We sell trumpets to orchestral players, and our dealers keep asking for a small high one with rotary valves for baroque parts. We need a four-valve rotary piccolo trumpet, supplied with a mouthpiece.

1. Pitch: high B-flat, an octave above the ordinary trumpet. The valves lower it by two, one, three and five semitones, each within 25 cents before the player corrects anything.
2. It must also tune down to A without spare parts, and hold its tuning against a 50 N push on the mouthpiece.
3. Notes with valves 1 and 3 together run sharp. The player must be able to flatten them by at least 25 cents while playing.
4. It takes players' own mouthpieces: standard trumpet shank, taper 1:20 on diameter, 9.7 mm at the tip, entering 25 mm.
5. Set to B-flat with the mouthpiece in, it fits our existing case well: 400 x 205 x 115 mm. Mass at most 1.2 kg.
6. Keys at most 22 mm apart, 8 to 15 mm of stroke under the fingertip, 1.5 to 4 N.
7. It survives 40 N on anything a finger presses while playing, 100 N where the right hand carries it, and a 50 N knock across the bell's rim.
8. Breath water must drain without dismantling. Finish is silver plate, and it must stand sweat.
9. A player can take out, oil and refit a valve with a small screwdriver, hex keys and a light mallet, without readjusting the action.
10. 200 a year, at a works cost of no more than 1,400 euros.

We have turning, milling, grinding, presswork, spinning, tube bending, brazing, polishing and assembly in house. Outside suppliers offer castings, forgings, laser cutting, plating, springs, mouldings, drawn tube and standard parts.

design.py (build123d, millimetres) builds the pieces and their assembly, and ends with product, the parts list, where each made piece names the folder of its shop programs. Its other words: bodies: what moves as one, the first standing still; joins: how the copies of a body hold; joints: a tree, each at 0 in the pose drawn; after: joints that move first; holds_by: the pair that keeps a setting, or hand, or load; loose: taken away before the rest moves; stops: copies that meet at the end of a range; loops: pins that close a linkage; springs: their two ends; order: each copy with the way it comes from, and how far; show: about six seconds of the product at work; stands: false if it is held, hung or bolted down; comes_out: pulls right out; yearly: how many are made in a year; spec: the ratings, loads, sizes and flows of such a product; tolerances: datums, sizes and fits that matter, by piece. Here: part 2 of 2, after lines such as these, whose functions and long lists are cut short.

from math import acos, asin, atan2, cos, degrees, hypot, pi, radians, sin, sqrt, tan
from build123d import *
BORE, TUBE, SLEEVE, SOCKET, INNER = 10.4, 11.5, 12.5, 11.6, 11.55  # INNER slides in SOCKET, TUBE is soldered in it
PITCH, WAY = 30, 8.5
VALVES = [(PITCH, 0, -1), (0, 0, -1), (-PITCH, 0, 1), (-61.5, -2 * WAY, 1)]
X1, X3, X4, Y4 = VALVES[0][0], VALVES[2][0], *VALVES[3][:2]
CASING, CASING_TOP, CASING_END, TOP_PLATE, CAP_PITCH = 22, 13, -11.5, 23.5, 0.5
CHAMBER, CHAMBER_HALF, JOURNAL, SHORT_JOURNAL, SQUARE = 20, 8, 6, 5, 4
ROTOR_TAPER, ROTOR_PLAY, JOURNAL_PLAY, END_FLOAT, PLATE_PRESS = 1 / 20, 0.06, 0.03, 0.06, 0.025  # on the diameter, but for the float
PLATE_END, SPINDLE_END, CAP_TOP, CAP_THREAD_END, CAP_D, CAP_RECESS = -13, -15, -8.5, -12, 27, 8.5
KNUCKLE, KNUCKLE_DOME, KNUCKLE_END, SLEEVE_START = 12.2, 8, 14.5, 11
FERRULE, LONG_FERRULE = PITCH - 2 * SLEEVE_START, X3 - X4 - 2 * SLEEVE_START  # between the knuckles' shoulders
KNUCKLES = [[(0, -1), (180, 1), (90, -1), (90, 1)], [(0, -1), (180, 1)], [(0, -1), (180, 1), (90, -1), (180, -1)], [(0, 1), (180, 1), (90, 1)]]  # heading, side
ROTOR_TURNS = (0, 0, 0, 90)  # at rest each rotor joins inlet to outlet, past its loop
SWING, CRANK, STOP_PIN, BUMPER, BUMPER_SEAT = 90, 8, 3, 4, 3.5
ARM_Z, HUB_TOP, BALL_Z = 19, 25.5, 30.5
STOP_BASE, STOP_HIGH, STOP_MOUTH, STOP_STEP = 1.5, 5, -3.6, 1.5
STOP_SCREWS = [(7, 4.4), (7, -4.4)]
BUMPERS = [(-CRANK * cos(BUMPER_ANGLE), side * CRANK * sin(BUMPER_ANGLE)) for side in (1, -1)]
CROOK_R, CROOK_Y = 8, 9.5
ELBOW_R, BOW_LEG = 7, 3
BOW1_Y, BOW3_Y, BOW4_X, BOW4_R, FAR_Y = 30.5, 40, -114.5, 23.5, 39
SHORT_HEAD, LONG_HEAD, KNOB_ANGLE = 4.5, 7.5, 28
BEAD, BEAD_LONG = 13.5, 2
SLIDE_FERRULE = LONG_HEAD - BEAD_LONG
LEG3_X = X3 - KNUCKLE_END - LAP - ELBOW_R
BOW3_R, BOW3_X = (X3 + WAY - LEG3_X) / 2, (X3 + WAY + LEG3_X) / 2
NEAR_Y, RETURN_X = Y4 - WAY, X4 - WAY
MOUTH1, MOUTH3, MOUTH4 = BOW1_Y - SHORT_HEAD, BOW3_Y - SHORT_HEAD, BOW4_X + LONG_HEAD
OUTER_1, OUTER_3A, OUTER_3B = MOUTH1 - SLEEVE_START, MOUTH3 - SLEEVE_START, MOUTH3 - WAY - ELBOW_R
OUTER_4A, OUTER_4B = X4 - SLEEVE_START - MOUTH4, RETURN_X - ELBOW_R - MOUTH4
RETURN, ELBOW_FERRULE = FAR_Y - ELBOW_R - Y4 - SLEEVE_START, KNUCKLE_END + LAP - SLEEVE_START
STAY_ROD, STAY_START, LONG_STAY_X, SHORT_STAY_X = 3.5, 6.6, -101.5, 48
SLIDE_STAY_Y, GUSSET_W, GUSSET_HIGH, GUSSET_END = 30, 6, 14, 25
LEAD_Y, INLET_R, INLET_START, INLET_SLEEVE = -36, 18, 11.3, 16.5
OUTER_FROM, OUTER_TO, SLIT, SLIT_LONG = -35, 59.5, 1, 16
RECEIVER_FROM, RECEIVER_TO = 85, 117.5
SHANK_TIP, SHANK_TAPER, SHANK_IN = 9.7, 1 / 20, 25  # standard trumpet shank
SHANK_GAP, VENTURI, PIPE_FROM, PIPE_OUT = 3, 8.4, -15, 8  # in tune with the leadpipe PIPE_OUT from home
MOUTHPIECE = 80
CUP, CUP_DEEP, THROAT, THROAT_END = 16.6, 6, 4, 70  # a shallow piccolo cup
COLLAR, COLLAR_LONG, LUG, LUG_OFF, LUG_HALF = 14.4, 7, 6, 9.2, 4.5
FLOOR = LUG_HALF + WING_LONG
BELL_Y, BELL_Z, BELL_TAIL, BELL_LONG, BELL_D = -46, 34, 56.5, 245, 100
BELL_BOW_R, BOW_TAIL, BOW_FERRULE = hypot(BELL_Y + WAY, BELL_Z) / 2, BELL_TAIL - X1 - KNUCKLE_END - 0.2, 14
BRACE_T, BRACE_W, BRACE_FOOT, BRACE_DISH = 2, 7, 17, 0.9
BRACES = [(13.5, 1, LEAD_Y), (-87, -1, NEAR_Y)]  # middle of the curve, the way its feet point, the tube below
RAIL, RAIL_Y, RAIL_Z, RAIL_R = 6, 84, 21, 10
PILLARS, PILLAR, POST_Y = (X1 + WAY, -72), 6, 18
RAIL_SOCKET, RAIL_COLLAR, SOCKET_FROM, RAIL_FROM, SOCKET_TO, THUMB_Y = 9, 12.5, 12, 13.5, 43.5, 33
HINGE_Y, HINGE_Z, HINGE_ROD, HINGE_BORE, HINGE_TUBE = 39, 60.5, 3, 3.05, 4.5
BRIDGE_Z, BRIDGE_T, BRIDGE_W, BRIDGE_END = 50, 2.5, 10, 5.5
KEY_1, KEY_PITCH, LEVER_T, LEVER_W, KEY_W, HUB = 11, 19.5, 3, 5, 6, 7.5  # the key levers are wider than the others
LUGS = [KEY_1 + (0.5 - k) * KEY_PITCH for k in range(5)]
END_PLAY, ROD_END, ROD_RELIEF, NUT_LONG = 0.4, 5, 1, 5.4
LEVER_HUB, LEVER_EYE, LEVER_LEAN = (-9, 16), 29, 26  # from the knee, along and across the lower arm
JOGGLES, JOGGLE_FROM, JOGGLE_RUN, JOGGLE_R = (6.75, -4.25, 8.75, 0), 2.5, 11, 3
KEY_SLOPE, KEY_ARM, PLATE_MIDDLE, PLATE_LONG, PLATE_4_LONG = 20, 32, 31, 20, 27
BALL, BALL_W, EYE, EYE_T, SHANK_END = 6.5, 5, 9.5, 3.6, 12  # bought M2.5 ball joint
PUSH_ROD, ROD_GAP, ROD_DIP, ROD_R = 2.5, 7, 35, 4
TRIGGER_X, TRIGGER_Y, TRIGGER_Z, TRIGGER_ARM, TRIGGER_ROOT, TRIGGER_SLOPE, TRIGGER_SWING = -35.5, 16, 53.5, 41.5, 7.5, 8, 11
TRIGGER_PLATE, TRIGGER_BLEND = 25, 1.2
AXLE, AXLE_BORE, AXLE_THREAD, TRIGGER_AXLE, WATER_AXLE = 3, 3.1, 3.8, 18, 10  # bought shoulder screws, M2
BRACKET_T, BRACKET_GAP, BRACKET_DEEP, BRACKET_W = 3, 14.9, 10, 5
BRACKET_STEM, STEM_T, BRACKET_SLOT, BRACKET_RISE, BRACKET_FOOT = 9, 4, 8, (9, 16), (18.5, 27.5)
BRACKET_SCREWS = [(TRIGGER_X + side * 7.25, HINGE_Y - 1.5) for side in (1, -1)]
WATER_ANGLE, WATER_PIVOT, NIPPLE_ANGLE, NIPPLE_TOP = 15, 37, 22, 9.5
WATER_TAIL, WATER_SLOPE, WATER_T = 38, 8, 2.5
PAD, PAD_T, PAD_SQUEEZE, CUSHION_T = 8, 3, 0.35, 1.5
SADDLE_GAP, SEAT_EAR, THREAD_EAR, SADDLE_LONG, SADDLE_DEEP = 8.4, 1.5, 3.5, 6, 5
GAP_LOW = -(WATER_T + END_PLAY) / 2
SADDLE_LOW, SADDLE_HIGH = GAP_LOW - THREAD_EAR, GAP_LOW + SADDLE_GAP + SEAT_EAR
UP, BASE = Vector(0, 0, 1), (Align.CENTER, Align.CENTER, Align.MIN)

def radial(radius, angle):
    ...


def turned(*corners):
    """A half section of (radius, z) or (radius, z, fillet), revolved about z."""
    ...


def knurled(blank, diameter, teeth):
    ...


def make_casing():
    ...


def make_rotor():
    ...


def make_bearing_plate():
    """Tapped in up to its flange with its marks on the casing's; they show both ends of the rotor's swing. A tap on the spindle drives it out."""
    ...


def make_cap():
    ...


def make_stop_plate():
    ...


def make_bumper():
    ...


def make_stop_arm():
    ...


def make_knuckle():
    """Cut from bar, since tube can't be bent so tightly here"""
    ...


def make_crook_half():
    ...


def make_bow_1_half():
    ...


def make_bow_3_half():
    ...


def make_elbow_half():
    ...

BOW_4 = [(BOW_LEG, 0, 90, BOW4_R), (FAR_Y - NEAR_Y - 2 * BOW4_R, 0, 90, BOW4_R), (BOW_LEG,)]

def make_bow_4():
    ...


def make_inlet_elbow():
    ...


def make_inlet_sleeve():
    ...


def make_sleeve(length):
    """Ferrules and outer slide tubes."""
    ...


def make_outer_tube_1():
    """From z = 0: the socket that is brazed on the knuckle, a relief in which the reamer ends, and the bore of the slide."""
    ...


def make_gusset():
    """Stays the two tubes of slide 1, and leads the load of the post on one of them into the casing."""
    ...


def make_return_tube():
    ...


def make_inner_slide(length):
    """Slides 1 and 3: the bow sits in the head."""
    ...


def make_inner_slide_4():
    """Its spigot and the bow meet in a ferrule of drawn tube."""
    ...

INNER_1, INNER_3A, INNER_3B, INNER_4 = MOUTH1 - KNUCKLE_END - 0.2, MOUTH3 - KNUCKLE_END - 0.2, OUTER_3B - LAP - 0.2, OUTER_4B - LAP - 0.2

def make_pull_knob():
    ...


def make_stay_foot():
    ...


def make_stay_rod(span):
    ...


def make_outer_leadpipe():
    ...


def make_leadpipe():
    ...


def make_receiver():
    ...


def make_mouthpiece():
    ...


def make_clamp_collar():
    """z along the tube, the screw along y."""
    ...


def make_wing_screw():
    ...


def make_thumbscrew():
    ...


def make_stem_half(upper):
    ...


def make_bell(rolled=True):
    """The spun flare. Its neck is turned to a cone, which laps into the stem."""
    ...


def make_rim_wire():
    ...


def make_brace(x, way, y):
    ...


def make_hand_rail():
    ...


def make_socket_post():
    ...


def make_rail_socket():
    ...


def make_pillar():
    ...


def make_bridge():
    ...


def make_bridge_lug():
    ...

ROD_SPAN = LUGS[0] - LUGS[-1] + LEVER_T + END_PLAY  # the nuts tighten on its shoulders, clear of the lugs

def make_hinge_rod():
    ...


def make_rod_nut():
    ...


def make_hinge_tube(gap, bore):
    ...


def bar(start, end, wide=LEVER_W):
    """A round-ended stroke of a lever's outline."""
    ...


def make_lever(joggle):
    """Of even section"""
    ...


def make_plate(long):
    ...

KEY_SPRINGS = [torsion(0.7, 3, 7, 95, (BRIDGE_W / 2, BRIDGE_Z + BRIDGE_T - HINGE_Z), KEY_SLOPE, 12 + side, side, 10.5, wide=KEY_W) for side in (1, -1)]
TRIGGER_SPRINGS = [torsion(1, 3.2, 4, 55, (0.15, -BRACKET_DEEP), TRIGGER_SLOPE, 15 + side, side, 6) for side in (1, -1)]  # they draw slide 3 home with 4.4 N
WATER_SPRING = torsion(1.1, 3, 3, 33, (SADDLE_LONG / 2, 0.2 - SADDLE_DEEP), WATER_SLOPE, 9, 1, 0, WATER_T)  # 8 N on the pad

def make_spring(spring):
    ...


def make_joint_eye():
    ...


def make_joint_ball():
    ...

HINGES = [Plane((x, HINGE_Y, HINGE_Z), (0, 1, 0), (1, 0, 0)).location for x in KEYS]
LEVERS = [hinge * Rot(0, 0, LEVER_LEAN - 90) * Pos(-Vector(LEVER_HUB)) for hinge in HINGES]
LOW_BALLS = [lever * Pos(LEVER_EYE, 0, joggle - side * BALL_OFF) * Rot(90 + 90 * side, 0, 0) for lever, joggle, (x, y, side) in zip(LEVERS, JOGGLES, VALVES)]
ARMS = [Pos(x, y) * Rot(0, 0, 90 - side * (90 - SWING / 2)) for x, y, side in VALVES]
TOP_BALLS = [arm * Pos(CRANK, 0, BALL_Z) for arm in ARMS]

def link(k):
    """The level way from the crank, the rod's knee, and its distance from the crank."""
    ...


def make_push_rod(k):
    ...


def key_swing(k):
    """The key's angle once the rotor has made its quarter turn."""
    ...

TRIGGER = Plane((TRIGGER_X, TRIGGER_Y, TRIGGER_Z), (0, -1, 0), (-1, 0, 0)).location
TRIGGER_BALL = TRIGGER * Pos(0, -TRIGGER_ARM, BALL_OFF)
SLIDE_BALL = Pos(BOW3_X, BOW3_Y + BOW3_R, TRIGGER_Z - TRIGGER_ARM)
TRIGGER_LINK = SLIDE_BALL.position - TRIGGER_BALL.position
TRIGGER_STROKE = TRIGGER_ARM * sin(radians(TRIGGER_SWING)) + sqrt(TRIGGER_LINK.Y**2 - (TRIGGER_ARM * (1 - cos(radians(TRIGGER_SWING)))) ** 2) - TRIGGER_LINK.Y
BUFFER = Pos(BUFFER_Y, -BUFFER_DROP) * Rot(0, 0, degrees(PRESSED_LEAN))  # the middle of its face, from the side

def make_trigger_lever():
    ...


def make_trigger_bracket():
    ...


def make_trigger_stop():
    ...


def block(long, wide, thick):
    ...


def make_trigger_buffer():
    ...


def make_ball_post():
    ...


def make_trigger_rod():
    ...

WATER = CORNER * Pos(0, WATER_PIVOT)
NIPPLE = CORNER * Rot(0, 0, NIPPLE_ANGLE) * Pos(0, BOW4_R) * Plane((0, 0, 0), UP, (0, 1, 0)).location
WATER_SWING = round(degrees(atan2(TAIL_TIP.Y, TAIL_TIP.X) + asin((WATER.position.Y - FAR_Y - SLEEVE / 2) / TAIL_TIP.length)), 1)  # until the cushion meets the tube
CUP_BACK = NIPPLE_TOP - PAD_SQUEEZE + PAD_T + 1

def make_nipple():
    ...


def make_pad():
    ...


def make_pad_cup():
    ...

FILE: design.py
def make_saddle():
    """About the pivot, which runs along z."""
    tube = BOW4_R - WATER_PIVOT
    with BuildPart() as part:
        with BuildSketch(Plane.YZ):
            Polygon((3, SADDLE_LOW), (3, SADDLE_HIGH), (tube + 4, SADDLE_HIGH), (tube + 4, SADDLE_LOW), align=None)
            with Locations((-SADDLE_DEEP, GAP_LOW + SADDLE_GAP / 2)):
                RectangleRounded(20, SADDLE_GAP, 1.3, align=(Align.MIN, Align.CENTER), mode=Mode.SUBTRACT)
            with Locations((tube, 0)):
                Circle(TUBE / 2, mode=Mode.SUBTRACT)
        extrude(amount=SADDLE_LONG / 2, both=True)
        Hole(1)  # M2
        Cylinder(AXLE_BORE / 2, 10, align=BASE, mode=Mode.SUBTRACT)
    return part.part


def water_outline():
    centre, way = Vector(0, -WATER_PIVOT), radial(1, NIPPLE_ANGLE)
    cup = centre + radial(BOW4_R + CUP_BACK + LEVER_W / 2, 90 + NIPPLE_ANGLE)
    with BuildSketch() as outline:
        add([bar(cup - way * 2, cup + way * 9), bar(cup + way * 9, (0, 0)), bar((0, 0), radial(WATER_TAIL, -WATER_SLOPE))])
        Circle(3)
    return outline.sketch


def make_water_lever():
    with BuildPart() as part:
        extrude(water_outline(), WATER_T / 2, both=True)
        Hole(AXLE_BORE / 2)
    return part.part


def make_cushion():
    return block(7, WATER_T, CUSHION_T)


def make_screw(diameter, length, head, high, key=0, shoulder=0):
    """A bought screw with a hexagon socket for that key, or a cross recess: its head bears on z = 0."""
    with BuildPart() as part:
        add(turned((0, -length), (diameter / 2, -length), (diameter / 2, 0), (head / 2, 0), (head / 2, high, 0.3 if high >= diameter else 0.6 * high), (0, high)))
        if shoulder:
            Cylinder(AXLE / 2, shoulder, rotation=(180, 0, 0), align=BASE)
        with BuildSketch(Plane.XY.offset(high)):
            if key:
                RegularPolygon(key / 2, 6, major_radius=False)
            else:
                Rectangle(diameter, 0.6)
                Rectangle(0.6, diameter)
        extrude(amount=-high / 2, mode=Mode.SUBTRACT)
    return part.part


def make_axle(shoulder):
    return make_screw(2, shoulder + AXLE_THREAD, 5, 2, 2, shoulder)


def make_slide_screw():
    """A bought DIN 464 M2.5 x 8: fingers undo it, and slide 3 comes out for cleaning."""
    return knurled(turned((0, -8), (1.25, -8), (1.25, 0), (2.5, 0), (2.5, 4.5), (5, 4.5, 0.3), (5, 6.5, 0.3), (0, 6.5)), 10, 32)


def along(x, y, heading, z=0):
    """Lays a piece's z level at that heading, with its y upright."""
    return Plane((x, y, z), radial(1, heading + 90), radial(1, heading)).location


def standing(x, y, toward, tube):
    """Stands a coped piece on the tube through (x, y)."""
    return Plane((x, y, 0), Vector(tube).cross(Vector(toward)), toward).location


BOTH = (Rot(), Rot(0, 180, 0))
PLACES = [Pos(x, y) * Rot(0, 0, 90 + 90 * side) for x, y, side in VALVES]
STAYS = [((LONG_STAY_X, NEAR_Y, 90), FAR_Y - NEAR_Y), ((SHORT_STAY_X, LEAD_Y, 90), -WAY - LEAD_Y), ((LEG3_X, SLIDE_STAY_Y, 0), 2 * BOW3_R)]  # (x, y, heading), span
STEM = Pos(BELL_TAIL, (BELL_Y - WAY) / 2, BELL_Z / 2) * Rot(degrees(atan2(BELL_Z, BELL_Y + WAY)), 0, 0)
CLAMP = Vector(OUTER_TO - COLLAR_LONG / 2, LEAD_Y - LUG_OFF, -LUG_HALF)
THUMBS = [along(x + side * (RAIL / 2 + 4.8), THUMB_Y, 90 + 90 * side, RAIL_Z) for x, side in zip(PILLARS, (1, -1))]

if __name__ == "__main__":
    casing, rotor, bearing_plate, cap, stop_plate, bumper, stop_arm, knuckle = (make() for make in (make_casing, make_rotor, make_bearing_plate, make_cap, make_stop_plate, make_bumper, make_stop_arm, make_knuckle))
    crook_half, bow_1_half, elbow_half, stay_foot, post, rail_socket, pillar = (make() for make in (make_crook_half, make_bow_1_half, make_elbow_half, make_stay_foot, make_socket_post, make_rail_socket, make_pillar))
    thumbscrew, lug, nut, eye, ball = (make() for make in (make_thumbscrew, make_bridge_lug, make_rod_nut, make_joint_eye, make_joint_ball))
    ferrule, outer_1, hinge_tube, key_plate, short_rod = make_sleeve(FERRULE), make_outer_tube_1(), make_hinge_tube(KEY_PITCH - LEVER_T, HINGE_BORE), make_plate(PLATE_LONG), make_push_rod(0)
    inner_1, inner_4, slide_ferrule, bow_3_half = make_inner_slide(INNER_1), make_inner_slide_4(), make_sleeve(SLIDE_FERRULE), make_bow_3_half()
    right_spring, left_spring = map(make_spring, KEY_SPRINGS)
    stop_screw, pan_screw, bracket_screw, bridge_screw = make_screw(2, 4, 3.8, 2, 1.5), make_screw(2.5, 6, 5, 2.1), make_screw(2.5, 8, 5, 2.1), make_screw(3, 8, 5.6, 2.4)
    crank_screw, joint_screw = make_screw(2.5, 10, 4.7, 1.4, 1.5), make_screw(2.5, 8, 4.7, 1.4, 1.5)
    plates = [hinge * Rot(0, 0, -slope) * Pos(middle, wide / 2) * Rot(-90, 0, 0) for hinge, slope, middle, wide in
              [*[(hinge, KEY_SLOPE, PLATE_MIDDLE, KEY_W) for hinge in HINGES[:3]], (TRIGGER, TRIGGER_SLOPE, TRIGGER_PLATE + PLATE_LONG / 2, LEVER_W), (HINGES[3], KEY_SLOPE, PLATE_MIDDLE, KEY_W)]]
    links = [link(k) for k in range(4)]
    rods = [Plane(knee - way * (links[k // 3 * 3][2] - ROD_GAP), way, UP.cross(way)).location for k, (way, knee, level) in enumerate(links)]
    push = TRIGGER_LINK.normalized()
    eyes = [*[Plane(top.position, way, UP) for top, (way, knee, level) in zip(TOP_BALLS, links)], Plane(SLIDE_BALL.position, -push, UP),
            *[Plane(low.position, knee - low.position, way.cross(UP)) for low, (way, knee, level) in zip(LOW_BALLS, links)], Plane(TRIGGER_BALL.position, push, push.cross(UP))]
    braces = [Plane(Vector(x, y) + (rise := Vector(0, BELL_Y - y, BELL_Z).normalized()) * (SLEEVE / 2 - BRACE_DISH), (way, 0, 0), rise).location for x, way, y in BRACES]
    seat, bracket = Pos(0, 0, BALL_W / 2), Pos(TRIGGER.position)
    assembly = Compound(children=[
        *[place * casing for place in PLACES],  # Casing
        *[place * Rot(0, 0, turn) * rotor for place, turn in zip(PLACES, ROTOR_TURNS)],  # Rotor
        *[place * bearing_plate for place in PLACES],  # Bearing plate
        *[place * cap for place in PLACES],  # Cap
        *[place * Pos(0, 0, CASING_TOP) * stop_plate for place in PLACES],  # Stop plate
        *[place * Pos(x, y, CASING_TOP + STOP_BASE) * stop_screw for place in PLACES for x, y in STOP_SCREWS],  # Stop screw
        *[place * Pos(x, -side * y, CASING_TOP) * bumper for place, (_, _, side) in zip(PLACES, VALVES) for x, y in BUMPERS],  # Bumper
        *[arm * stop_arm for arm in ARMS],  # Stop arm
        *[arm * Pos(0, 0, HUB_TOP) * pan_screw for arm in ARMS],  # Arm screw
        *[Pos(x, y) * Rot(0, 0, heading) * Plane((KNUCKLE_END, side * WAY, 0), (0, -side, 0), (-1, 0, 0)).location * knuckle for (x, y, _), ports in zip(VALVES, KNUCKLES) for heading, side in ports],  # Knuckle
        *[along(x + SLEEVE_START, -WAY, 0) * ferrule for x, _, _ in VALVES[1:3]],  # Ferrule
        along(X4 + SLEEVE_START, -WAY, 0) * make_sleeve(LONG_FERRULE),  # Long ferrule-1
        *[Pos(0, CROOK_Y) * half * crook_half for half in BOTH],  # Crook half
        *[Pos(x, y) * Rot(0, 0, angle) * half * elbow_half for x, y, angle in ((LEG3_X + ELBOW_R, WAY + ELBOW_R, 135), (RETURN_X - ELBOW_R, FAR_Y - ELBOW_R, -45)) for half in BOTH],  # Elbow half
        along(X3 - SLEEVE_START, WAY, 180) * make_sleeve(ELBOW_FERRULE),  # Elbow ferrule-1
        *[along(X1 + side * WAY, SLEEVE_START, 90) * outer_1 for side in (1, -1)],  # Outer tube 1
        Pos(X1, 0) * make_gusset(),  # Gusset-1
        along(X3 + WAY, MOUTH3, -90) * make_sleeve(OUTER_3A),  # Outer tube 3 long-1
        along(LEG3_X, MOUTH3, -90) * make_sleeve(OUTER_3B),  # Outer tube 3 short-1
        along(MOUTH4, NEAR_Y, 0) * make_sleeve(OUTER_4A),  # Outer tube 4 long-1
        along(MOUTH4, FAR_Y, 0) * make_sleeve(OUTER_4B),  # Outer tube 4 short-1
        along(RETURN_X, Y4 + SLEEVE_START, 90) * make_return_tube(),  # Return tube-1
        *[along(X1 + side * WAY, MOUTH1, 90) * inner_1 for side in (1, -1)],  # Inner slide 1

        along(X3 + WAY, MOUTH3, 90) * make_inner_slide(INNER_3A),  # Inner slide 3 long-1
        along(LEG3_X, MOUTH3, 90) * make_inner_slide(INNER_3B),  # Inner slide 3 short-1
        *[along(MOUTH4, y, 180) * inner_4 for y in (NEAR_Y, FAR_Y)],  # Inner slide 4
        *[along(MOUTH4 - BEAD_LONG, y, 180) * slide_ferrule for y in (NEAR_Y, FAR_Y)],  # Slide ferrule
        *[Pos(X1, BOW1_Y) * half * bow_1_half for half in BOTH],  # Bow 1 half
        Pos(X1, BOW1_Y) * Rot(0, 0, KNOB_ANGLE) * standing(WAY, 0, (1, 0, 0), (0, 1, 0)) * make_pull_knob(),  # Pull knob-1
        *[Pos(BOW3_X, BOW3_Y) * half * bow_3_half for half in BOTH],  # Bow 3 half
        Pos(BOW4_X + BOW_4[0][0], FAR_Y) * Rot(0, 0, 180) * make_bow_4(),  # Bow 4-1
        *[along(*start) * Pos(0, 0, span * end) * Rot(180 * end, 0, 90) * stay_foot for start, span in STAYS for end in (0, 1)],  # Stay foot

        along(*STAYS[0][0]) * Pos(0, 0, STAY_START) * make_stay_rod(STAYS[0][1]),  # Long stay-1
        along(*STAYS[1][0]) * Pos(0, 0, STAY_START) * make_stay_rod(STAYS[1][1]),  # Short stay-1
        along(*STAYS[2][0]) * Pos(0, 0, STAY_START) * make_stay_rod(STAYS[2][1]),  # Slide stay-1
        along(X4, Y4, -45) * make_inlet_sleeve(),  # Inlet sleeve-1
        Pos(X4, Y4) * Rot(0, 0, -45) * Pos(INLET_START, 0) * make_inlet_elbow(),  # Inlet elbow-1
        along(OUTER_FROM, LEAD_Y, 0) * Rot(0, 0, -90) * make_outer_leadpipe(),  # Outer leadpipe-1
        along(CLAMP.X, LEAD_Y, 180) * make_clamp_collar(),  # Clamp collar-1
        Pos(CLAMP) * Rot(0, 0, -12) * make_wing_screw(),  # Wing screw-1
        along(PIPE_FROM, LEAD_Y, 0) * make_leadpipe(),  # Leadpipe-1
        along(RECEIVER_FROM, LEAD_Y, 0) * make_receiver(),  # Receiver-1
        along(RECEIVER_TO - SHANK_IN, LEAD_Y, 0) * make_mouthpiece(),  # Mouthpiece-1
        along(X1 + SLEEVE_START, -WAY, 0) * make_sleeve(BOW_FERRULE),  # Bow ferrule-1
        STEM * make_stem_half(upper=False),  # Lower stem half-1
        STEM * make_stem_half(upper=True),  # Upper stem half-1
        along(BELL_TAIL, BELL_Y, 180, BELL_Z) * make_bell(),  # Bell-1
        along(BELL_TAIL - BELL_LONG, BELL_Y, 180, BELL_Z) * make_rim_wire(),  # Rim wire-1
        braces[0] * make_brace(*BRACES[0]),  # Rear brace-1
        braces[1] * make_brace(*BRACES[1]),  # Front brace-1
        *[standing(x, POST_Y, (top - x, 0, RAIL_Z), (0, 1, 0)) * post for x, top in zip((X1 + WAY, RETURN_X), PILLARS)],  # Socket post
        *[along(x, 0, 90, RAIL_Z) * Rot(0, 0, angle) * rail_socket for x, angle in zip(PILLARS, (180, 0))],  # Rail socket
        *[place * Rot(0, 0, 90) * thumbscrew for place in THUMBS],  # Thumbscrew
        Pos(PILLARS[0], RAIL_FROM, RAIL_Z) * Rot(0, 0, 90) * make_hand_rail(),  # Hand rail-1
        *[Pos(x, HINGE_Y, RAIL_Z) * pillar for x in PILLARS],  # Pillar
        Pos(0, HINGE_Y, BRIDGE_Z) * make_bridge(),  # Bridge-1
        *[Pos(x, HINGE_Y, BRIDGE_Z + BRIDGE_T) * bridge_screw for x in PILLARS],  # Bridge screw
        *[along(x, HINGE_Y, 0, HINGE_Z) * lug for x in LUGS],  # Bridge lug
        along(LUGS[2], HINGE_Y, 0, HINGE_Z) * make_hinge_rod(),  # Hinge rod-1
        *[along(LUGS[2] + side * ROD_SPAN / 2, HINGE_Y, 90 - 90 * side, HINGE_Z) * nut for side in (1, -1)],  # Rod nut
        LEVERS[0] * make_lever(JOGGLES[0]),  # Lever 1-1
        LEVERS[1] * make_lever(JOGGLES[1]),  # Lever 2-1
        LEVERS[2] * make_lever(JOGGLES[2]),  # Lever 3-1
        LEVERS[3] * make_lever(JOGGLES[3]),  # Lever 4-1
        *[hinge * Pos(0, 0, (END_PLAY + LEVER_T - KEY_PITCH) / 2) * hinge_tube for hinge in HINGES],  # Hinge tube
        *[place * key_plate for place in plates[:4]],  # Key plate
        plates[4] * make_plate(PLATE_4_LONG),  # Long key plate-1
        *[hinge * KEY_SPRINGS[0]["start"].location * right_spring for hinge in HINGES],  # Right key spring
        *[hinge * KEY_SPRINGS[1]["start"].location * left_spring for hinge in HINGES],  # Left key spring
        *[place * short_rod for place in rods[:3]],  # Push rod
        rods[3] * make_push_rod(3),  # Long push rod-1
        Plane(TRIGGER_BALL.position + push * ROD_GAP, z_dir=push).location * make_trigger_rod(),  # Trigger rod-1
        *[place.location * eye for place in eyes],  # Joint eye
        *[place * ball for place in (*TOP_BALLS, SLIDE_BALL, *LOW_BALLS, TRIGGER_BALL)],  # Joint ball
        *[place * seat * crank_screw for place in TOP_BALLS],  # Crank screw
        *[place * seat * joint_screw for place in (*LOW_BALLS, TRIGGER_BALL)],  # Joint screw
        SLIDE_BALL * seat * make_slide_screw(),  # Slide screw-1
        bracket * make_trigger_bracket(),  # Trigger bracket-1
        *[Pos(x, y, BRIDGE_Z - STEM_T) * Rot(180, 0, 0) * bracket_screw for x, y in BRACKET_SCREWS],  # Bracket screw
        TRIGGER * make_trigger_lever(),  # Trigger lever-1
        TRIGGER * Pos(0, 0, (END_PLAY - BRACKET_GAP) / 2) * make_hinge_tube(BRACKET_GAP, AXLE_BORE),  # Trigger tube-1
        TRIGGER * TRIGGER_SPRINGS[0]["start"].location * make_spring(TRIGGER_SPRINGS[0]),  # Left trigger spring-1
        TRIGGER * TRIGGER_SPRINGS[1]["start"].location * make_spring(TRIGGER_SPRINGS[1]),  # Right trigger spring-1
        bracket * along(TRIGGER_AXLE - BRACKET_GAP / 2, 0, 0) * make_axle(TRIGGER_AXLE),  # Trigger axle-1
        bracket * along(0, 0, 0) * make_trigger_stop(),  # Trigger stop-1
        bracket * along(0, 0, 0) * BUFFER * Rot(0, 90, 90) * make_trigger_buffer(),  # Trigger buffer-1
        standing(BOW3_X, BOW3_Y + BOW3_R, UP, (1, 0, 0)) * make_ball_post(),  # Ball post-1
        WATER * make_saddle(),  # Saddle-1
        NIPPLE * make_nipple(),  # Nipple-1
        NIPPLE * Pos(0, 0, NIPPLE_TOP - PAD_SQUEEZE) * make_pad(),  # Pad-1
        NIPPLE * Pos(0, 0, CUP_BACK) * make_pad_cup(),  # Pad cup-1
        WATER * make_water_lever(),  # Water lever-1
        WATER * Rot(0, 0, -WATER_SLOPE) * Pos(WATER_TAIL - 3.5, -LEVER_W / 2) * Rot(90, 0, 0) * make_cushion(),  # Cushion-1
        WATER * WATER_SPRING["start"].location * make_spring(WATER_SPRING),  # Water spring-1
        WATER * Pos(0, 0, GAP_LOW + WATER_AXLE) * make_axle(WATER_AXLE),  # Water key screw-1
    ])
    assembly.location = Pos(0, 0, FLOOR)


def at(point):
    return [*(Vector(point) + UP * FLOOR)]


def copies(piece, *numbers):
    return [f"{piece}-{n}" for n in numbers]


def made(material, finish, *names):
    return {name: {"folder": name.lower().replace(" ", "_"), "material": material, "finish": finish} for name in names}


def thread(male, d, pitch, start, end):
    return {"male": male, "d": d, "pitch": pitch, "from": start, "to": end}


def soldered(host, *others):
    return [[other, host, "solder"] for other in others]


def put(names, way=None, travel=30):
    step = {"put": [names] if isinstance(names, str) else names}
    return step | {"from": [*Vector(way).normalized()], "travel": travel} if way else step


def group(name, *steps):
    return {"group": name, "steps": list(steps)}


def spring_entry(copy, spring, frame, fixed, moving):
    return {"copy": copy, "from": [fixed, at((frame * Pos(spring["rest"])).position)], "to": [moving, at((frame * Pos(spring["hook"])).position)]}


X, Y, FOUR = Vector(1, 0, 0), Vector(0, 1, 0), (1, 2, 3, 4)
PORTS = [(n, heading, side) for n, ports in enumerate(KNUCKLES, 1) for heading, side in ports]
PLATES, RODS = [*copies("Key plate", 1, 2, 3), "Long key plate-1"], [*copies("Push rod", 1, 2, 3), "Long push rod-1", "Trigger rod-1"]
MOUNT_TUBES = ["Outer tube 1-1", "Return tube-1"]
STEM_HALVES = ["Lower stem half-1", "Upper stem half-1"]
LEGS_3 = ["Inner slide 3 long-1", "Inner slide 3 short-1"]
NIPPLE_WAY, SADDLE_WAY = radial(1, 90 + WATER_ANGLE + NIPPLE_ANGLE), radial(1, 90 + WATER_ANGLE)
SWINGS = [int(100 * key_swing(k)) / 100 for k in range(4)]


def valve_steps(n):
    return [put(f"Casing-{n}"), *[put(f"Knuckle-{k}", radial(1, heading + side * 45), 15) for k, (valve, heading, side) in enumerate(PORTS, 1) if valve == n]]


def halves(name, piece, first):
    return group(name, put(f"{piece}-{first + 1}"), put(f"{piece}-{first}", UP))


def stay(name, foot, way):
    return group(name, put(f"{name.capitalize()}-1"), put(f"Stay foot-{foot}", -way), put(f"Stay foot-{foot + 1}", way))


def mount(n):
    return group(f"mount {n}", put(MOUNT_TUBES[n - 1]), put(f"Socket post-{n}", UP), put(f"Rail socket-{n}", UP), put(f"Pillar-{n}", UP))


def key_group(n):
    return group(f"key {n}", put(f"Lever {n}-1"), put(f"Hinge tube-{n}", X), put(PLATES[n - 1], UP), put(f"Right key spring-{n}", X), put(f"Left key spring-{n}", -X))


def link_group(n):
    top = -link(n - 1)[0] if n < 5 else TRIGGER_LINK
    low = LOW_BALLS[n - 1].position - link(n - 1)[1] if n < 5 else -TRIGGER_LINK
    return group(f"link {n}", put(RODS[n - 1]), put([f"Joint eye-{n}", f"Joint ball-{n}"], top, 15), put([f"Joint eye-{n + 5}", f"Joint ball-{n + 5}"], low, 15))


pieces = {
    **made("nickel silver", "silver", "Casing", "Cap", "Stop plate", "Stop arm", "Knuckle", "Ferrule", "Long ferrule", "Gusset", "Elbow ferrule", "Bow ferrule", "Slide ferrule", "Outer tube 1", "Outer tube 3 long", "Outer tube 3 short",
           "Outer tube 4 long", "Outer tube 4 short", "Return tube", "Inner slide 1", "Inner slide 3 long", "Inner slide 3 short", "Inner slide 4", "Pull knob", "Stay foot", "Long stay", "Short stay", "Slide stay", "Inlet sleeve",
           "Outer leadpipe", "Clamp collar", "Wing screw", "Receiver", "Rear brace", "Front brace", "Socket post", "Rail socket", "Thumbscrew", "Hand rail", "Pillar", "Bridge", "Bridge lug",
           "Rod nut", "Lever 1", "Lever 2", "Lever 3", "Lever 4", "Hinge tube", "Key plate", "Long key plate", "Trigger bracket", "Trigger lever", "Trigger tube", "Trigger stop", "Ball post",
           "Saddle", "Nipple", "Pad cup", "Water lever"),
    **made("brass C260", "silver", "Crook half", "Elbow half", "Bow 1 half", "Bow 3 half", "Bow 4", "Inlet elbow", "Leadpipe", "Lower stem half", "Upper stem half", "Bell", "Rim wire"),
    **made("brass C360", "silver", "Mouthpiece"),
    **made("brass C360", "brass", "Bearing plate"),
    **made("phosphor bronze", "bronze", "Rotor"),
    **made("stainless steel 304", "stainless steel", "Hinge rod", "Push rod", "Long push rod", "Trigger rod"),
    **made("stainless spring steel 301", "blackened stainless steel", "Right key spring", "Left key spring", "Right trigger spring", "Left trigger spring"),
    **made("stainless spring steel 301", "stainless steel", "Water spring"),
    **made("rubber NBR", "black rubber", "Bumper"),
    **made("polyurethane", "black rubber", "Trigger buffer"),  # about 90 Shore A
    **made("cork", "cork", "Pad", "Cushion"),
    **{name: {"bought": size, "finish": "stainless steel"} for name, size in (("Stop screw", "ISO4762 M2x4"), ("Arm screw", "ISO7045 M2.5x6"), ("Bracket screw", "ISO7045 M2.5x8"), ("Bridge screw", "ISO7045 M3x8"))},
    **{name: {"bought": size, "material": "stainless steel", "finish": "blackened stainless steel"} for name, size in (("Crank screw", "ISO7380 M2.5x10"), ("Joint screw", "ISO7380 M2.5x8"))},
    **{name: {"bought": f"shoulder screw {AXLE} x {long}, M2", "material": "stainless steel", "finish": finish, "grams": 1, "threads": [thread(True, 2, 0.4, [0, 0, -long - AXLE_THREAD], [0, 0, -long])]}
       for name, long, finish in (("Trigger axle", TRIGGER_AXLE, "blackened stainless steel"), ("Water key screw", WATER_AXLE, "stainless steel"))},
    "Slide screw": {"bought": "knurled thumb screw DIN 464 M2.5x8", "material": "stainless steel", "finish": "stainless steel", "grams": 2, "threads": [thread(True, 2.5, 0.45, [0, 0, -8], [0, 0, 0])]},
    "Joint eye": {"bought": "miniature ball joint M2.5", "material": "stainless steel", "finish": "dark grey stainless steel", "grams": 2, "threads": [thread(False, 2.5, 0.45, [SHANK_END, 0, 0], [ROD_GAP - 1, 0, 0])]},
    "Joint ball": {"bought": "miniature ball joint M2.5", "material": "stainless steel", "finish": "stainless steel", "grams": 0.8},
}
pieces["Bell"]["set"] = True
for piece, threads in {
    "Casing": [thread(True, CASING, CAP_PITCH, [0, 0, CASING_END], [0, 0, CAP_TOP + 0.5])],
    "Cap": [thread(False, CASING, CAP_PITCH, [0, 0, CAP_TOP], [0, 0, CAP_THREAD_END])],
    "Wing screw": [thread(True, 3, 0.5, [0, 0, 9], [0, 0, 1.5])],
    "Clamp collar": [thread(False, 3, 0.5, [LUG_OFF, SLIT / 2, 0], [LUG_OFF, LUG_HALF, 0])],
    "Thumbscrew": [thread(True, 3, 0.5, [0, 0, 4.8], [0, 0, 1])],
    "Rail socket": [thread(False, 3, 0.5, [RAIL / 2, 0, THUMB_Y], [RAIL_COLLAR / 2, 0, THUMB_Y])],
    "Hinge rod": [thread(True, 2.5, 0.45, [0, 0, side * (ROD_SPAN / 2 + ROD_END)], [0, 0, side * (ROD_SPAN / 2 + ROD_RELIEF)]) for side in (1, -1)],
    "Rod nut": [thread(False, 2.5, 0.45, [0, 0, 0], [0, 0, NUT_LONG])],
}.items():
    pieces[piece]["threads"] = threads

product = {
    "name": "Rotary valve piccolo trumpet",
    "yearly": 200,
    "pieces": pieces,
    "bodies": {
        "body": ["Casing-1"],
        **{f"rotor {n}": [f"{piece}-{n}" for piece in ("Rotor", "Stop arm", "Arm screw", "Joint ball", "Crank screw")] for n in FOUR},
        **{f"key {n}": [f"Lever {n}-1", f"Hinge tube-{n}", PLATES[n - 1], f"Joint ball-{n + 5}", f"Joint screw-{n}"] for n in FOUR},
        **{f"link {n}": [RODS[n - 1], *copies("Joint eye", n, n + 5)] for n in (*FOUR, 5)},
        "trigger": ["Trigger lever-1", "Trigger tube-1", "Key plate-4", "Joint ball-10", "Joint screw-5"],
        "slide 1": [*copies("Inner slide 1", 1, 2), *copies("Bow 1 half", 1, 2), "Pull knob-1"],
        "slide 3": [*LEGS_3, *copies("Bow 3 half", 1, 2), "Ball post-1", "Joint ball-5", "Slide screw-1"],
        "slide 4": [*copies("Inner slide 4", 1, 2), *copies("Slide ferrule", 1, 2), "Bow 4-1", "Saddle-1", "Nipple-1", "Water key screw-1", "Water spring-1"],
        "water key": ["Water lever-1", "Pad cup-1", "Pad-1", "Cushion-1"],
        "leadpipe": ["Leadpipe-1", "Receiver-1"],
        "mouthpiece": ["Mouthpiece-1"],
        "wing screw": ["Wing screw-1"],
        "rail": ["Hand rail-1"],
        **{f"thumbscrew {n}": [f"Thumbscrew-{n}"] for n in (1, 2)},
    },

    "joins": [
        # The bell's scarfs are silver-brazed by torch, wired on a mandrel, and dressed flush: first the long seams, then the flare with a filler that melts lower
        *soldered(*STEM_HALVES), *soldered("Bell-1", *STEM_HALVES),
        # Silver-brazed by torch, before any soft solder. A fixture holds each casing by its bore and its knuckles by pins in their mouths
        *[[f"Knuckle-{k}", f"Casing-{n}", "solder"] for k, (n, _, _) in enumerate(PORTS, 1)], *soldered("Casing-4", "Inlet sleeve-1"),
        *soldered("Ferrule-1", *copies("Knuckle", 2, 5)), *soldered("Ferrule-2", *copies("Knuckle", 6, 7)), *soldered("Long ferrule-1", *copies("Knuckle", 8, 11)),
        *soldered("Outer tube 1-1", "Knuckle-3"), *soldered("Outer tube 1-2", "Knuckle-4"), *soldered("Gusset-1", "Casing-1", *copies("Outer tube 1", 1, 2)), *soldered("Return tube-1", "Knuckle-13"),
        *soldered("Crook half-1", "Crook half-2"), *soldered("Casing-2", *copies("Crook half", 1, 2)),
        *soldered("Elbow half-1", "Elbow half-2"), *soldered("Elbow half-3", "Elbow half-4"), *soldered("Bow 1 half-1", "Bow 1 half-2"), *soldered("Pull knob-1", *copies("Bow 1 half", 1, 2)),
        *soldered("Bow 3 half-1", "Bow 3 half-2"), *soldered("Long stay-1", *copies("Stay foot", 1, 2)), *soldered("Short stay-1", *copies("Stay foot", 3, 4)),
        *soldered("Slide stay-1", *copies("Stay foot", 5, 6)), *soldered("Trigger bracket-1", "Trigger stop-1"),
        *[join for n, tube in enumerate(MOUNT_TUBES, 1) for join in (*soldered(f"Socket post-{n}", tube), *soldered(f"Rail socket-{n}", f"Socket post-{n}", f"Pillar-{n}"))],
        *[join for n in FOUR for join in soldered(f"Lever {n}-1", f"Hinge tube-{n}", PLATES[n - 1])],
        *soldered("Trigger lever-1", "Trigger tube-1", "Key plate-4"), *soldered("Water lever-1", "Pad cup-1"),
        # Soft-soldered, which leaves the metal hard
        *soldered("Outer tube 3 long-1", "Knuckle-9", "Stay foot-6"), *soldered("Outer tube 3 short-1", "Stay foot-5", *copies("Elbow half", 1, 2)),
        *soldered("Elbow ferrule-1", "Knuckle-10", *copies("Elbow half", 1, 2)), *soldered("Return tube-1", *copies("Elbow half", 3, 4)),
        *soldered("Outer tube 4 short-1", "Stay foot-2", *copies("Elbow half", 3, 4)), *soldered("Outer tube 4 long-1", "Knuckle-12", "Stay foot-1", "Front brace-1"),
        *soldered("Inlet sleeve-1", "Inlet elbow-1"), *soldered("Outer leadpipe-1", "Inlet elbow-1", "Stay foot-3", "Clamp collar-1", "Rear brace-1"),
        *soldered("Bow ferrule-1", "Knuckle-1", "Stay foot-4", *STEM_HALVES), *soldered("Bell-1", "Rim wire-1"), *soldered("Rear brace-1", *STEM_HALVES), *soldered("Front brace-1", *STEM_HALVES),
        *soldered("Receiver-1", "Leadpipe-1"), *[join for half in copies("Bow 1 half", 1, 2) for join in soldered(half, *copies("Inner slide 1", 1, 2))],

        *soldered("Bow 3 half-1", "Ball post-1", *LEGS_3), *soldered("Bow 3 half-2", *LEGS_3), *soldered("Bow 4-1", "Saddle-1", "Nipple-1"),
        *[join for n in (1, 2) for join in soldered(f"Slide ferrule-{n}", "Bow 4-1", f"Inner slide 4-{n}")],
        *soldered("Bridge-1", *copies("Bridge lug", *FOUR, 5)),
        *[[f"Bearing plate-{n}", f"Casing-{n}", "press"] for n in FOUR],
        *[[f"Bumper-{k}", f"Stop plate-{(k + 1) // 2}", "press"] for k in range(1, 9)],
        ["Trigger buffer-1", "Trigger stop-1", "glue"], ["Pad-1", "Pad cup-1", "glue"], ["Cushion-1", "Water lever-1", "glue"],
        *[[rod, f"Joint eye-{n + end}", "glue"] for n, rod in enumerate(RODS, 1) for end in (0, 5)],  # removable thread-locker, as on the crank and joint screws
    ],
    "joints": [
        *[{"name": f"key {n}", "type": "hinge", "on": "body", "moves": f"key {n}", "at": at(HINGES[n - 1].position), "axis": [-1, 0, 0], "range": [0, SWINGS[n - 1]]} for n in FOUR],
        *[{"name": f"rotor {n}", "type": "hinge", "on": "body", "moves": f"rotor {n}", "at": at((x, y, 0)), "axis": [0, 0, -side], "range": [0, SWING]} for n, (x, y, side) in enumerate(VALVES, 1)],
        *[{"name": f"link {n}", "type": "ball", "on": f"key {n}", "moves": f"link {n}", "at": at(LOW_BALLS[n - 1].position), "axis": [1, 0, 0]} for n in FOUR],
        {"name": "trigger", "type": "hinge", "on": "body", "moves": "trigger", "at": at(TRIGGER.position), "axis": [1, 0, 0], "range": [0, TRIGGER_SWING]},
        {"name": "link 5", "type": "ball", "on": "trigger", "moves": "link 5", "at": at(TRIGGER_BALL.position), "axis": [1, 0, 0]},
        {"name": "slide 3", "type": "slide", "on": "body", "moves": "slide 3", "at": at((BOW3_X, MOUTH3, 0)), "axis": [0, 1, 0], "range": [0, round(TRIGGER_STROKE, 2)]},  # it runs in thin slide oil, and comes out once the slide screw is undone
        {"name": "slide 1", "type": "slide", "on": "body", "moves": "slide 1", "at": at((X1, MOUTH1, 0)), "axis": [0, 1, 0], "range": [0, INNER_1], "comes_out": True},
        {"name": "slide 4", "type": "slide", "on": "body", "moves": "slide 4", "at": at((MOUTH4, NEAR_Y, 0)), "axis": [-1, 0, 0], "range": [0, INNER_4], "comes_out": True},
        {"name": "water key", "type": "hinge", "on": "slide 4", "moves": "water key", "at": at(WATER.position), "axis": [0, 0, -1], "range": [0, WATER_SWING]},
        {"name": "wing screw", "type": "screw", "on": "body", "moves": "wing screw", "at": at(CLAMP), "axis": [0, 0, -1], "pitch": 0.5, "range": [0, 6480], "comes_out": True},
        # The leadpipe tunes 2.3 cents a mm: home is 19 cents sharp, and 44 mm out is A, with the slit still covered
        {"name": "tuning", "type": "slide", "on": "body", "moves": "leadpipe", "at": at((OUTER_TO, LEAD_Y, 0)), "axis": [1, 0, 0], "range": [-PIPE_OUT, OUTER_TO - PIPE_FROM], "comes_out": True,
         "after": {"wing screw": 360}, "holds_by": ["Outer leadpipe-1", "Leadpipe-1"]},
        {"name": "mouthpiece", "type": "slide", "on": "leadpipe", "moves": "mouthpiece", "at": at((RECEIVER_TO, LEAD_Y, 0)), "axis": [1, 0, 0], "range": [0, SHANK_IN + 5], "loose": True},  # wedged in its taper
        *[{"name": f"thumbscrew {n}", "type": "screw", "on": "body", "moves": f"thumbscrew {n}", "at": at(THUMBS[n - 1].position), "axis": [side, 0, 0], "pitch": 0.5, "range": [0, 2520], "comes_out": True}
          for n, side in ((1, 1), (2, -1))],
        {"name": "rail", "type": "slide", "on": "body", "moves": "rail", "at": at((PILLARS[0], SOCKET_TO, RAIL_Z)), "axis": [0, 1, 0], "range": [0, SOCKET_TO - RAIL_FROM], "comes_out": True,
         "after": {"thumbscrew 1": 360, "thumbscrew 2": 360}, "holds_by": ["Thumbscrew-1", "Hand rail-1"]},
    ],
    "loops": [{"between": [f"link {n}", body], "type": "ball", "at": at(ball.position), "axis": [0, 0, 1]}
              for n, (body, ball) in enumerate(zip([*[f"rotor {n}" for n in FOUR], "slide 3"], [*TOP_BALLS, SLIDE_BALL]), 1)],
    "stops": [
        *[{"joint": f"key {n}", "at": end * SWINGS[n - 1], "between": [f"Stop arm-{n}", f"Bumper-{2 * n - 1 + end}"]} for n in FOUR for end in (0, 1)],
        {"joint": "trigger", "at": 0, "between": ["Inner slide 3 long-1", "Outer tube 3 long-1"]},
        {"joint": "trigger", "at": TRIGGER_SWING, "between": ["Trigger lever-1", "Trigger buffer-1"]},
        {"joint": "slide 1", "at": 0, "between": ["Inner slide 1-1", "Outer tube 1-1"]},
        {"joint": "slide 4", "at": 0, "between": ["Inner slide 4-1", "Outer tube 4 long-1"]},
        {"joint": "tuning", "at": -PIPE_OUT, "between": ["Leadpipe-1", "Inlet elbow-1"]},
        {"joint": "rail", "at": 0, "between": ["Hand rail-1", "Rail socket-1"]},
        {"joint": "water key", "at": 0, "between": ["Pad-1", "Nipple-1"]},
        {"joint": "water key", "at": WATER_SWING, "between": ["Cushion-1", "Outer tube 4 short-1"]},
    ],
    "springs": [
        *[spring_entry(f"{hand} key spring-{n}", spring, HINGES[n - 1], "body", f"key {n}") for n in FOUR for hand, spring in zip(("Right", "Left"), KEY_SPRINGS)],
        *[spring_entry(f"{hand} trigger spring-1", spring, TRIGGER, "body", "trigger") for hand, spring in zip(("Left", "Right"), TRIGGER_SPRINGS)],
        spring_entry("Water spring-1", WATER_SPRING, WATER, "slide 4", "water key"),
    ],
    "order": [
        *valve_steps(4), put("Inlet sleeve-1", X - Y), put("Long ferrule-1", X),
        group("valve 3", *valve_steps(3)), put("@valve 3", X), put("Ferrule-2", X),
        group("valve 2", *valve_steps(2), put("Crook half-1", Y), put("Crook half-2", Y)), put("@valve 2", X), put("Ferrule-1", X),
        group("valve 1", *valve_steps(1)), put("@valve 1", X),
        mount(1), put("@mount 1", Y), put("Outer tube 1-2", Y), put("Gusset-1", Y), mount(2), put("@mount 2", Y, 50),  # a jig spaces the pillars
        # The brazed block is now honed, and both tubes of slide 1 are reamed in one holding, from their mouths to their reliefs. Its bow is soldered on with the legs in them
        put(copies("Inner slide 1", 1, 2), Y), group("bow 1", put("Bow 1 half-2"), put("Bow 1 half-1", UP), put("Pull knob-1", radial(1, KNOB_ANGLE))), put("@bow 1", Y),
        # Slides 3 and 4 are built first, their legs on parallel pins; each then holds its outer tubes while these are stayed and soldered to the block
        halves("elbow 3", "Elbow half", 1), {"put": ["Elbow ferrule-1"], "path": [[-4, 0, 0], [0, 0, -30]]}, {"put": ["@elbow 3"], "path": [[-3, 0, 0], [0, 0, -30]]},
        stay("slide stay", 5, X), group("loop 3", put("Bow 3 half-2"), put("Bow 3 half-1", UP), put(LEGS_3, -Y), put("Ball post-1", UP),
                                          put(["Outer tube 3 long-1", "Outer tube 3 short-1"], -Y), put("@slide stay", -Y)), put("@loop 3", Y),
        halves("elbow 4", "Elbow half", 3), put("@elbow 4", Y),
        stay("long stay", 1, Y), group("loop 4", put("Bow 4-1"), put("Nipple-1", NIPPLE_WAY), put("Saddle-1", SADDLE_WAY), put(copies("Slide ferrule", 1, 2), X), put(copies("Inner slide 4", 1, 2), X),
                                         put(["Outer tube 4 long-1", "Outer tube 4 short-1"], X, 45), put("@long stay", X, 45)), put("@loop 4", -X),
        put("Bow ferrule-1", X), put("Inlet elbow-1", X - Y), put("Outer leadpipe-1", X, 110), stay("short stay", 3, Y), put("@short stay", X), put("Clamp collar-1", X),
        group("stem", put(STEM_HALVES[0]), put(STEM_HALVES[1], (0, BELL_Z, -BELL_Y - WAY))), group("flare", put("Rim wire-1"), put("Bell-1", -X, 40)),  # the rim is soldered once the flare is brazed on
        group("bell", put("@stem"), put("@flare", -X), put("Rear brace-1", (0, LEAD_Y - BELL_Y, -BELL_Z)), put("Front brace-1", (0, NEAR_Y - BELL_Y, -BELL_Z))),
        {"put": ["@bell"], "path": [[BOW_TAIL - 1, 0, 0], [0, -30, 60]]},  # body and slides are then plated
        put(copies("Rotor", *FOUR), -UP, 50), put(copies("Bearing plate", *FOUR), -UP), put(copies("Cap", *FOUR), -UP),
        put(copies("Stop plate", *FOUR), UP), put(copies("Stop screw", *range(1, 9)), UP), put(copies("Bumper", *range(1, 9)), UP), put(copies("Stop arm", *FOUR), UP), put(copies("Arm screw", *FOUR), UP),
        group("water key", put("Water lever-1"), put("Pad cup-1", -NIPPLE_WAY), put("Pad-1", -NIPPLE_WAY), put("Cushion-1", -Y)),
        put("@water key", SADDLE_WAY), {"put": ["Water spring-1"], "path": [[*radial(8, WATER_ANGLE - WATER_SLOPE)], [0, 0, 20]]}, put("Water key screw-1", UP),  # the spring slides in along the lever's tail
        *map(key_group, FOUR), *map(link_group, (*FOUR, 5)),
        group("trigger", put("Trigger lever-1"), put("Trigger tube-1", X), put("Key plate-4", UP), put("Right trigger spring-1", X), put("Left trigger spring-1", -X)),
        group("bracket", put("Trigger bracket-1"), put("Trigger stop-1", -UP), put("Trigger buffer-1", -Y)),
        group("keywork", put("Bridge-1"), put(copies("Bridge lug", *FOUR, 5), UP), put("@bracket", -UP), put(copies("Bracket screw", 1, 2), -UP),
              *[put(f"@key {n}", (0, -tan(radians(LEVER_LEAN)), 1), 70) for n in FOUR],
              put("Hinge rod-1", X, 100), put("Rod nut-1", X), put("Rod nut-2", -X), put("@trigger", -Y, 40), put("Trigger axle-1", X),
              *[step for n, side in ((3, -X), (2, X), (1, X), (4, -X), (5, -X)) for step in (put(f"@link {n}", -UP), put(f"Joint screw-{n}", side, 10))]),
        put("@keywork", UP, 60), put(copies("Bridge screw", 1, 2), UP), put(copies("Crank screw", *FOUR), UP, 12), put("Slide screw-1", UP, 12),
        put("Hand rail-1", Y, 40), put("Thumbscrew-1", X), put("Thumbscrew-2", -X),
        group("leadpipe", put("Leadpipe-1"), put("Receiver-1", X)), put("@leadpipe", X, 90), put("Wing screw-1", -UP), put("Mouthpiece-1", X, 40),
    ],
    "show": [
        {"move": {"key 2": SWINGS[1]}, "seconds": 0.6}, {"move": {"key 2": 0, "key 1": SWINGS[0]}, "seconds": 0.7}, {"move": {"key 3": SWINGS[2]}, "seconds": 0.7},
        {"move": {"trigger": TRIGGER_SWING}, "seconds": 0.9}, {"move": {"key 1": 0, "key 3": 0, "trigger": 0, "key 4": SWINGS[3]}, "seconds": 0.9},
        {"move": {"key 4": 0}, "seconds": 0.6}, {"move": {"water key": WATER_SWING}, "seconds": 0.8}, {"move": {"water key": 0}, "seconds": 0.6},
    ],
    "tolerances": {"Bearing plate": {"features": [{"at": [0, (CHAMBER + PLATE_PRESS) / 2, (CASING_END - CHAMBER_HALF) / 2], "size": "js7"}]}},  # the spigot is tight in every casing
    "stands": False,
    "spec": {
        "size": [None, None, FLOOR + BELL_Z + BELL_D / 2], "grams": 1110,
        "work": [{"drive": f"key {n}", "by": "finger", "out": f"rotor {n}", "travel": SWING} for n in FOUR],
        "loads": [*[{"joint": joint, "newtons": 40} for joint in ("key 3", "key 4", "trigger")],  # the most joggled key, the longest, and the trigger
                  {"on": "Hand rail-1", "newtons": 100, "way": [0, 0, -1], "at": at((sum(PILLARS) / 2, RAIL_Y, RAIL_Z))},
                  {"on": "Mouthpiece-1", "newtons": 50, "way": [-1, 0, 0], "at": at((RECEIVER_TO - SHANK_IN + MOUTHPIECE, LEAD_Y, 0))},
                  {"on": "Bell-1", "newtons": 50, "way": [0, 0, 1], "at": at((BELL_TAIL - BELL_LONG, BELL_Y, BELL_Z - BELL_D / 2))}],
        "flows": [{"of": "air", "bar": 0.1, "in": at((RECEIVER_TO - SHANK_IN + THROAT_END, LEAD_Y, 0)), "out": at((STEM * Pos(BELL_BOW_R, 0)).position),  # from the throat to the bell's bow; beyond it is an open cone
                   "open": {f"key {n}": swing * down for n, swing in zip(FOUR, SWINGS)}, "bore": 3.6} for down in (0, 1)],
    },
}
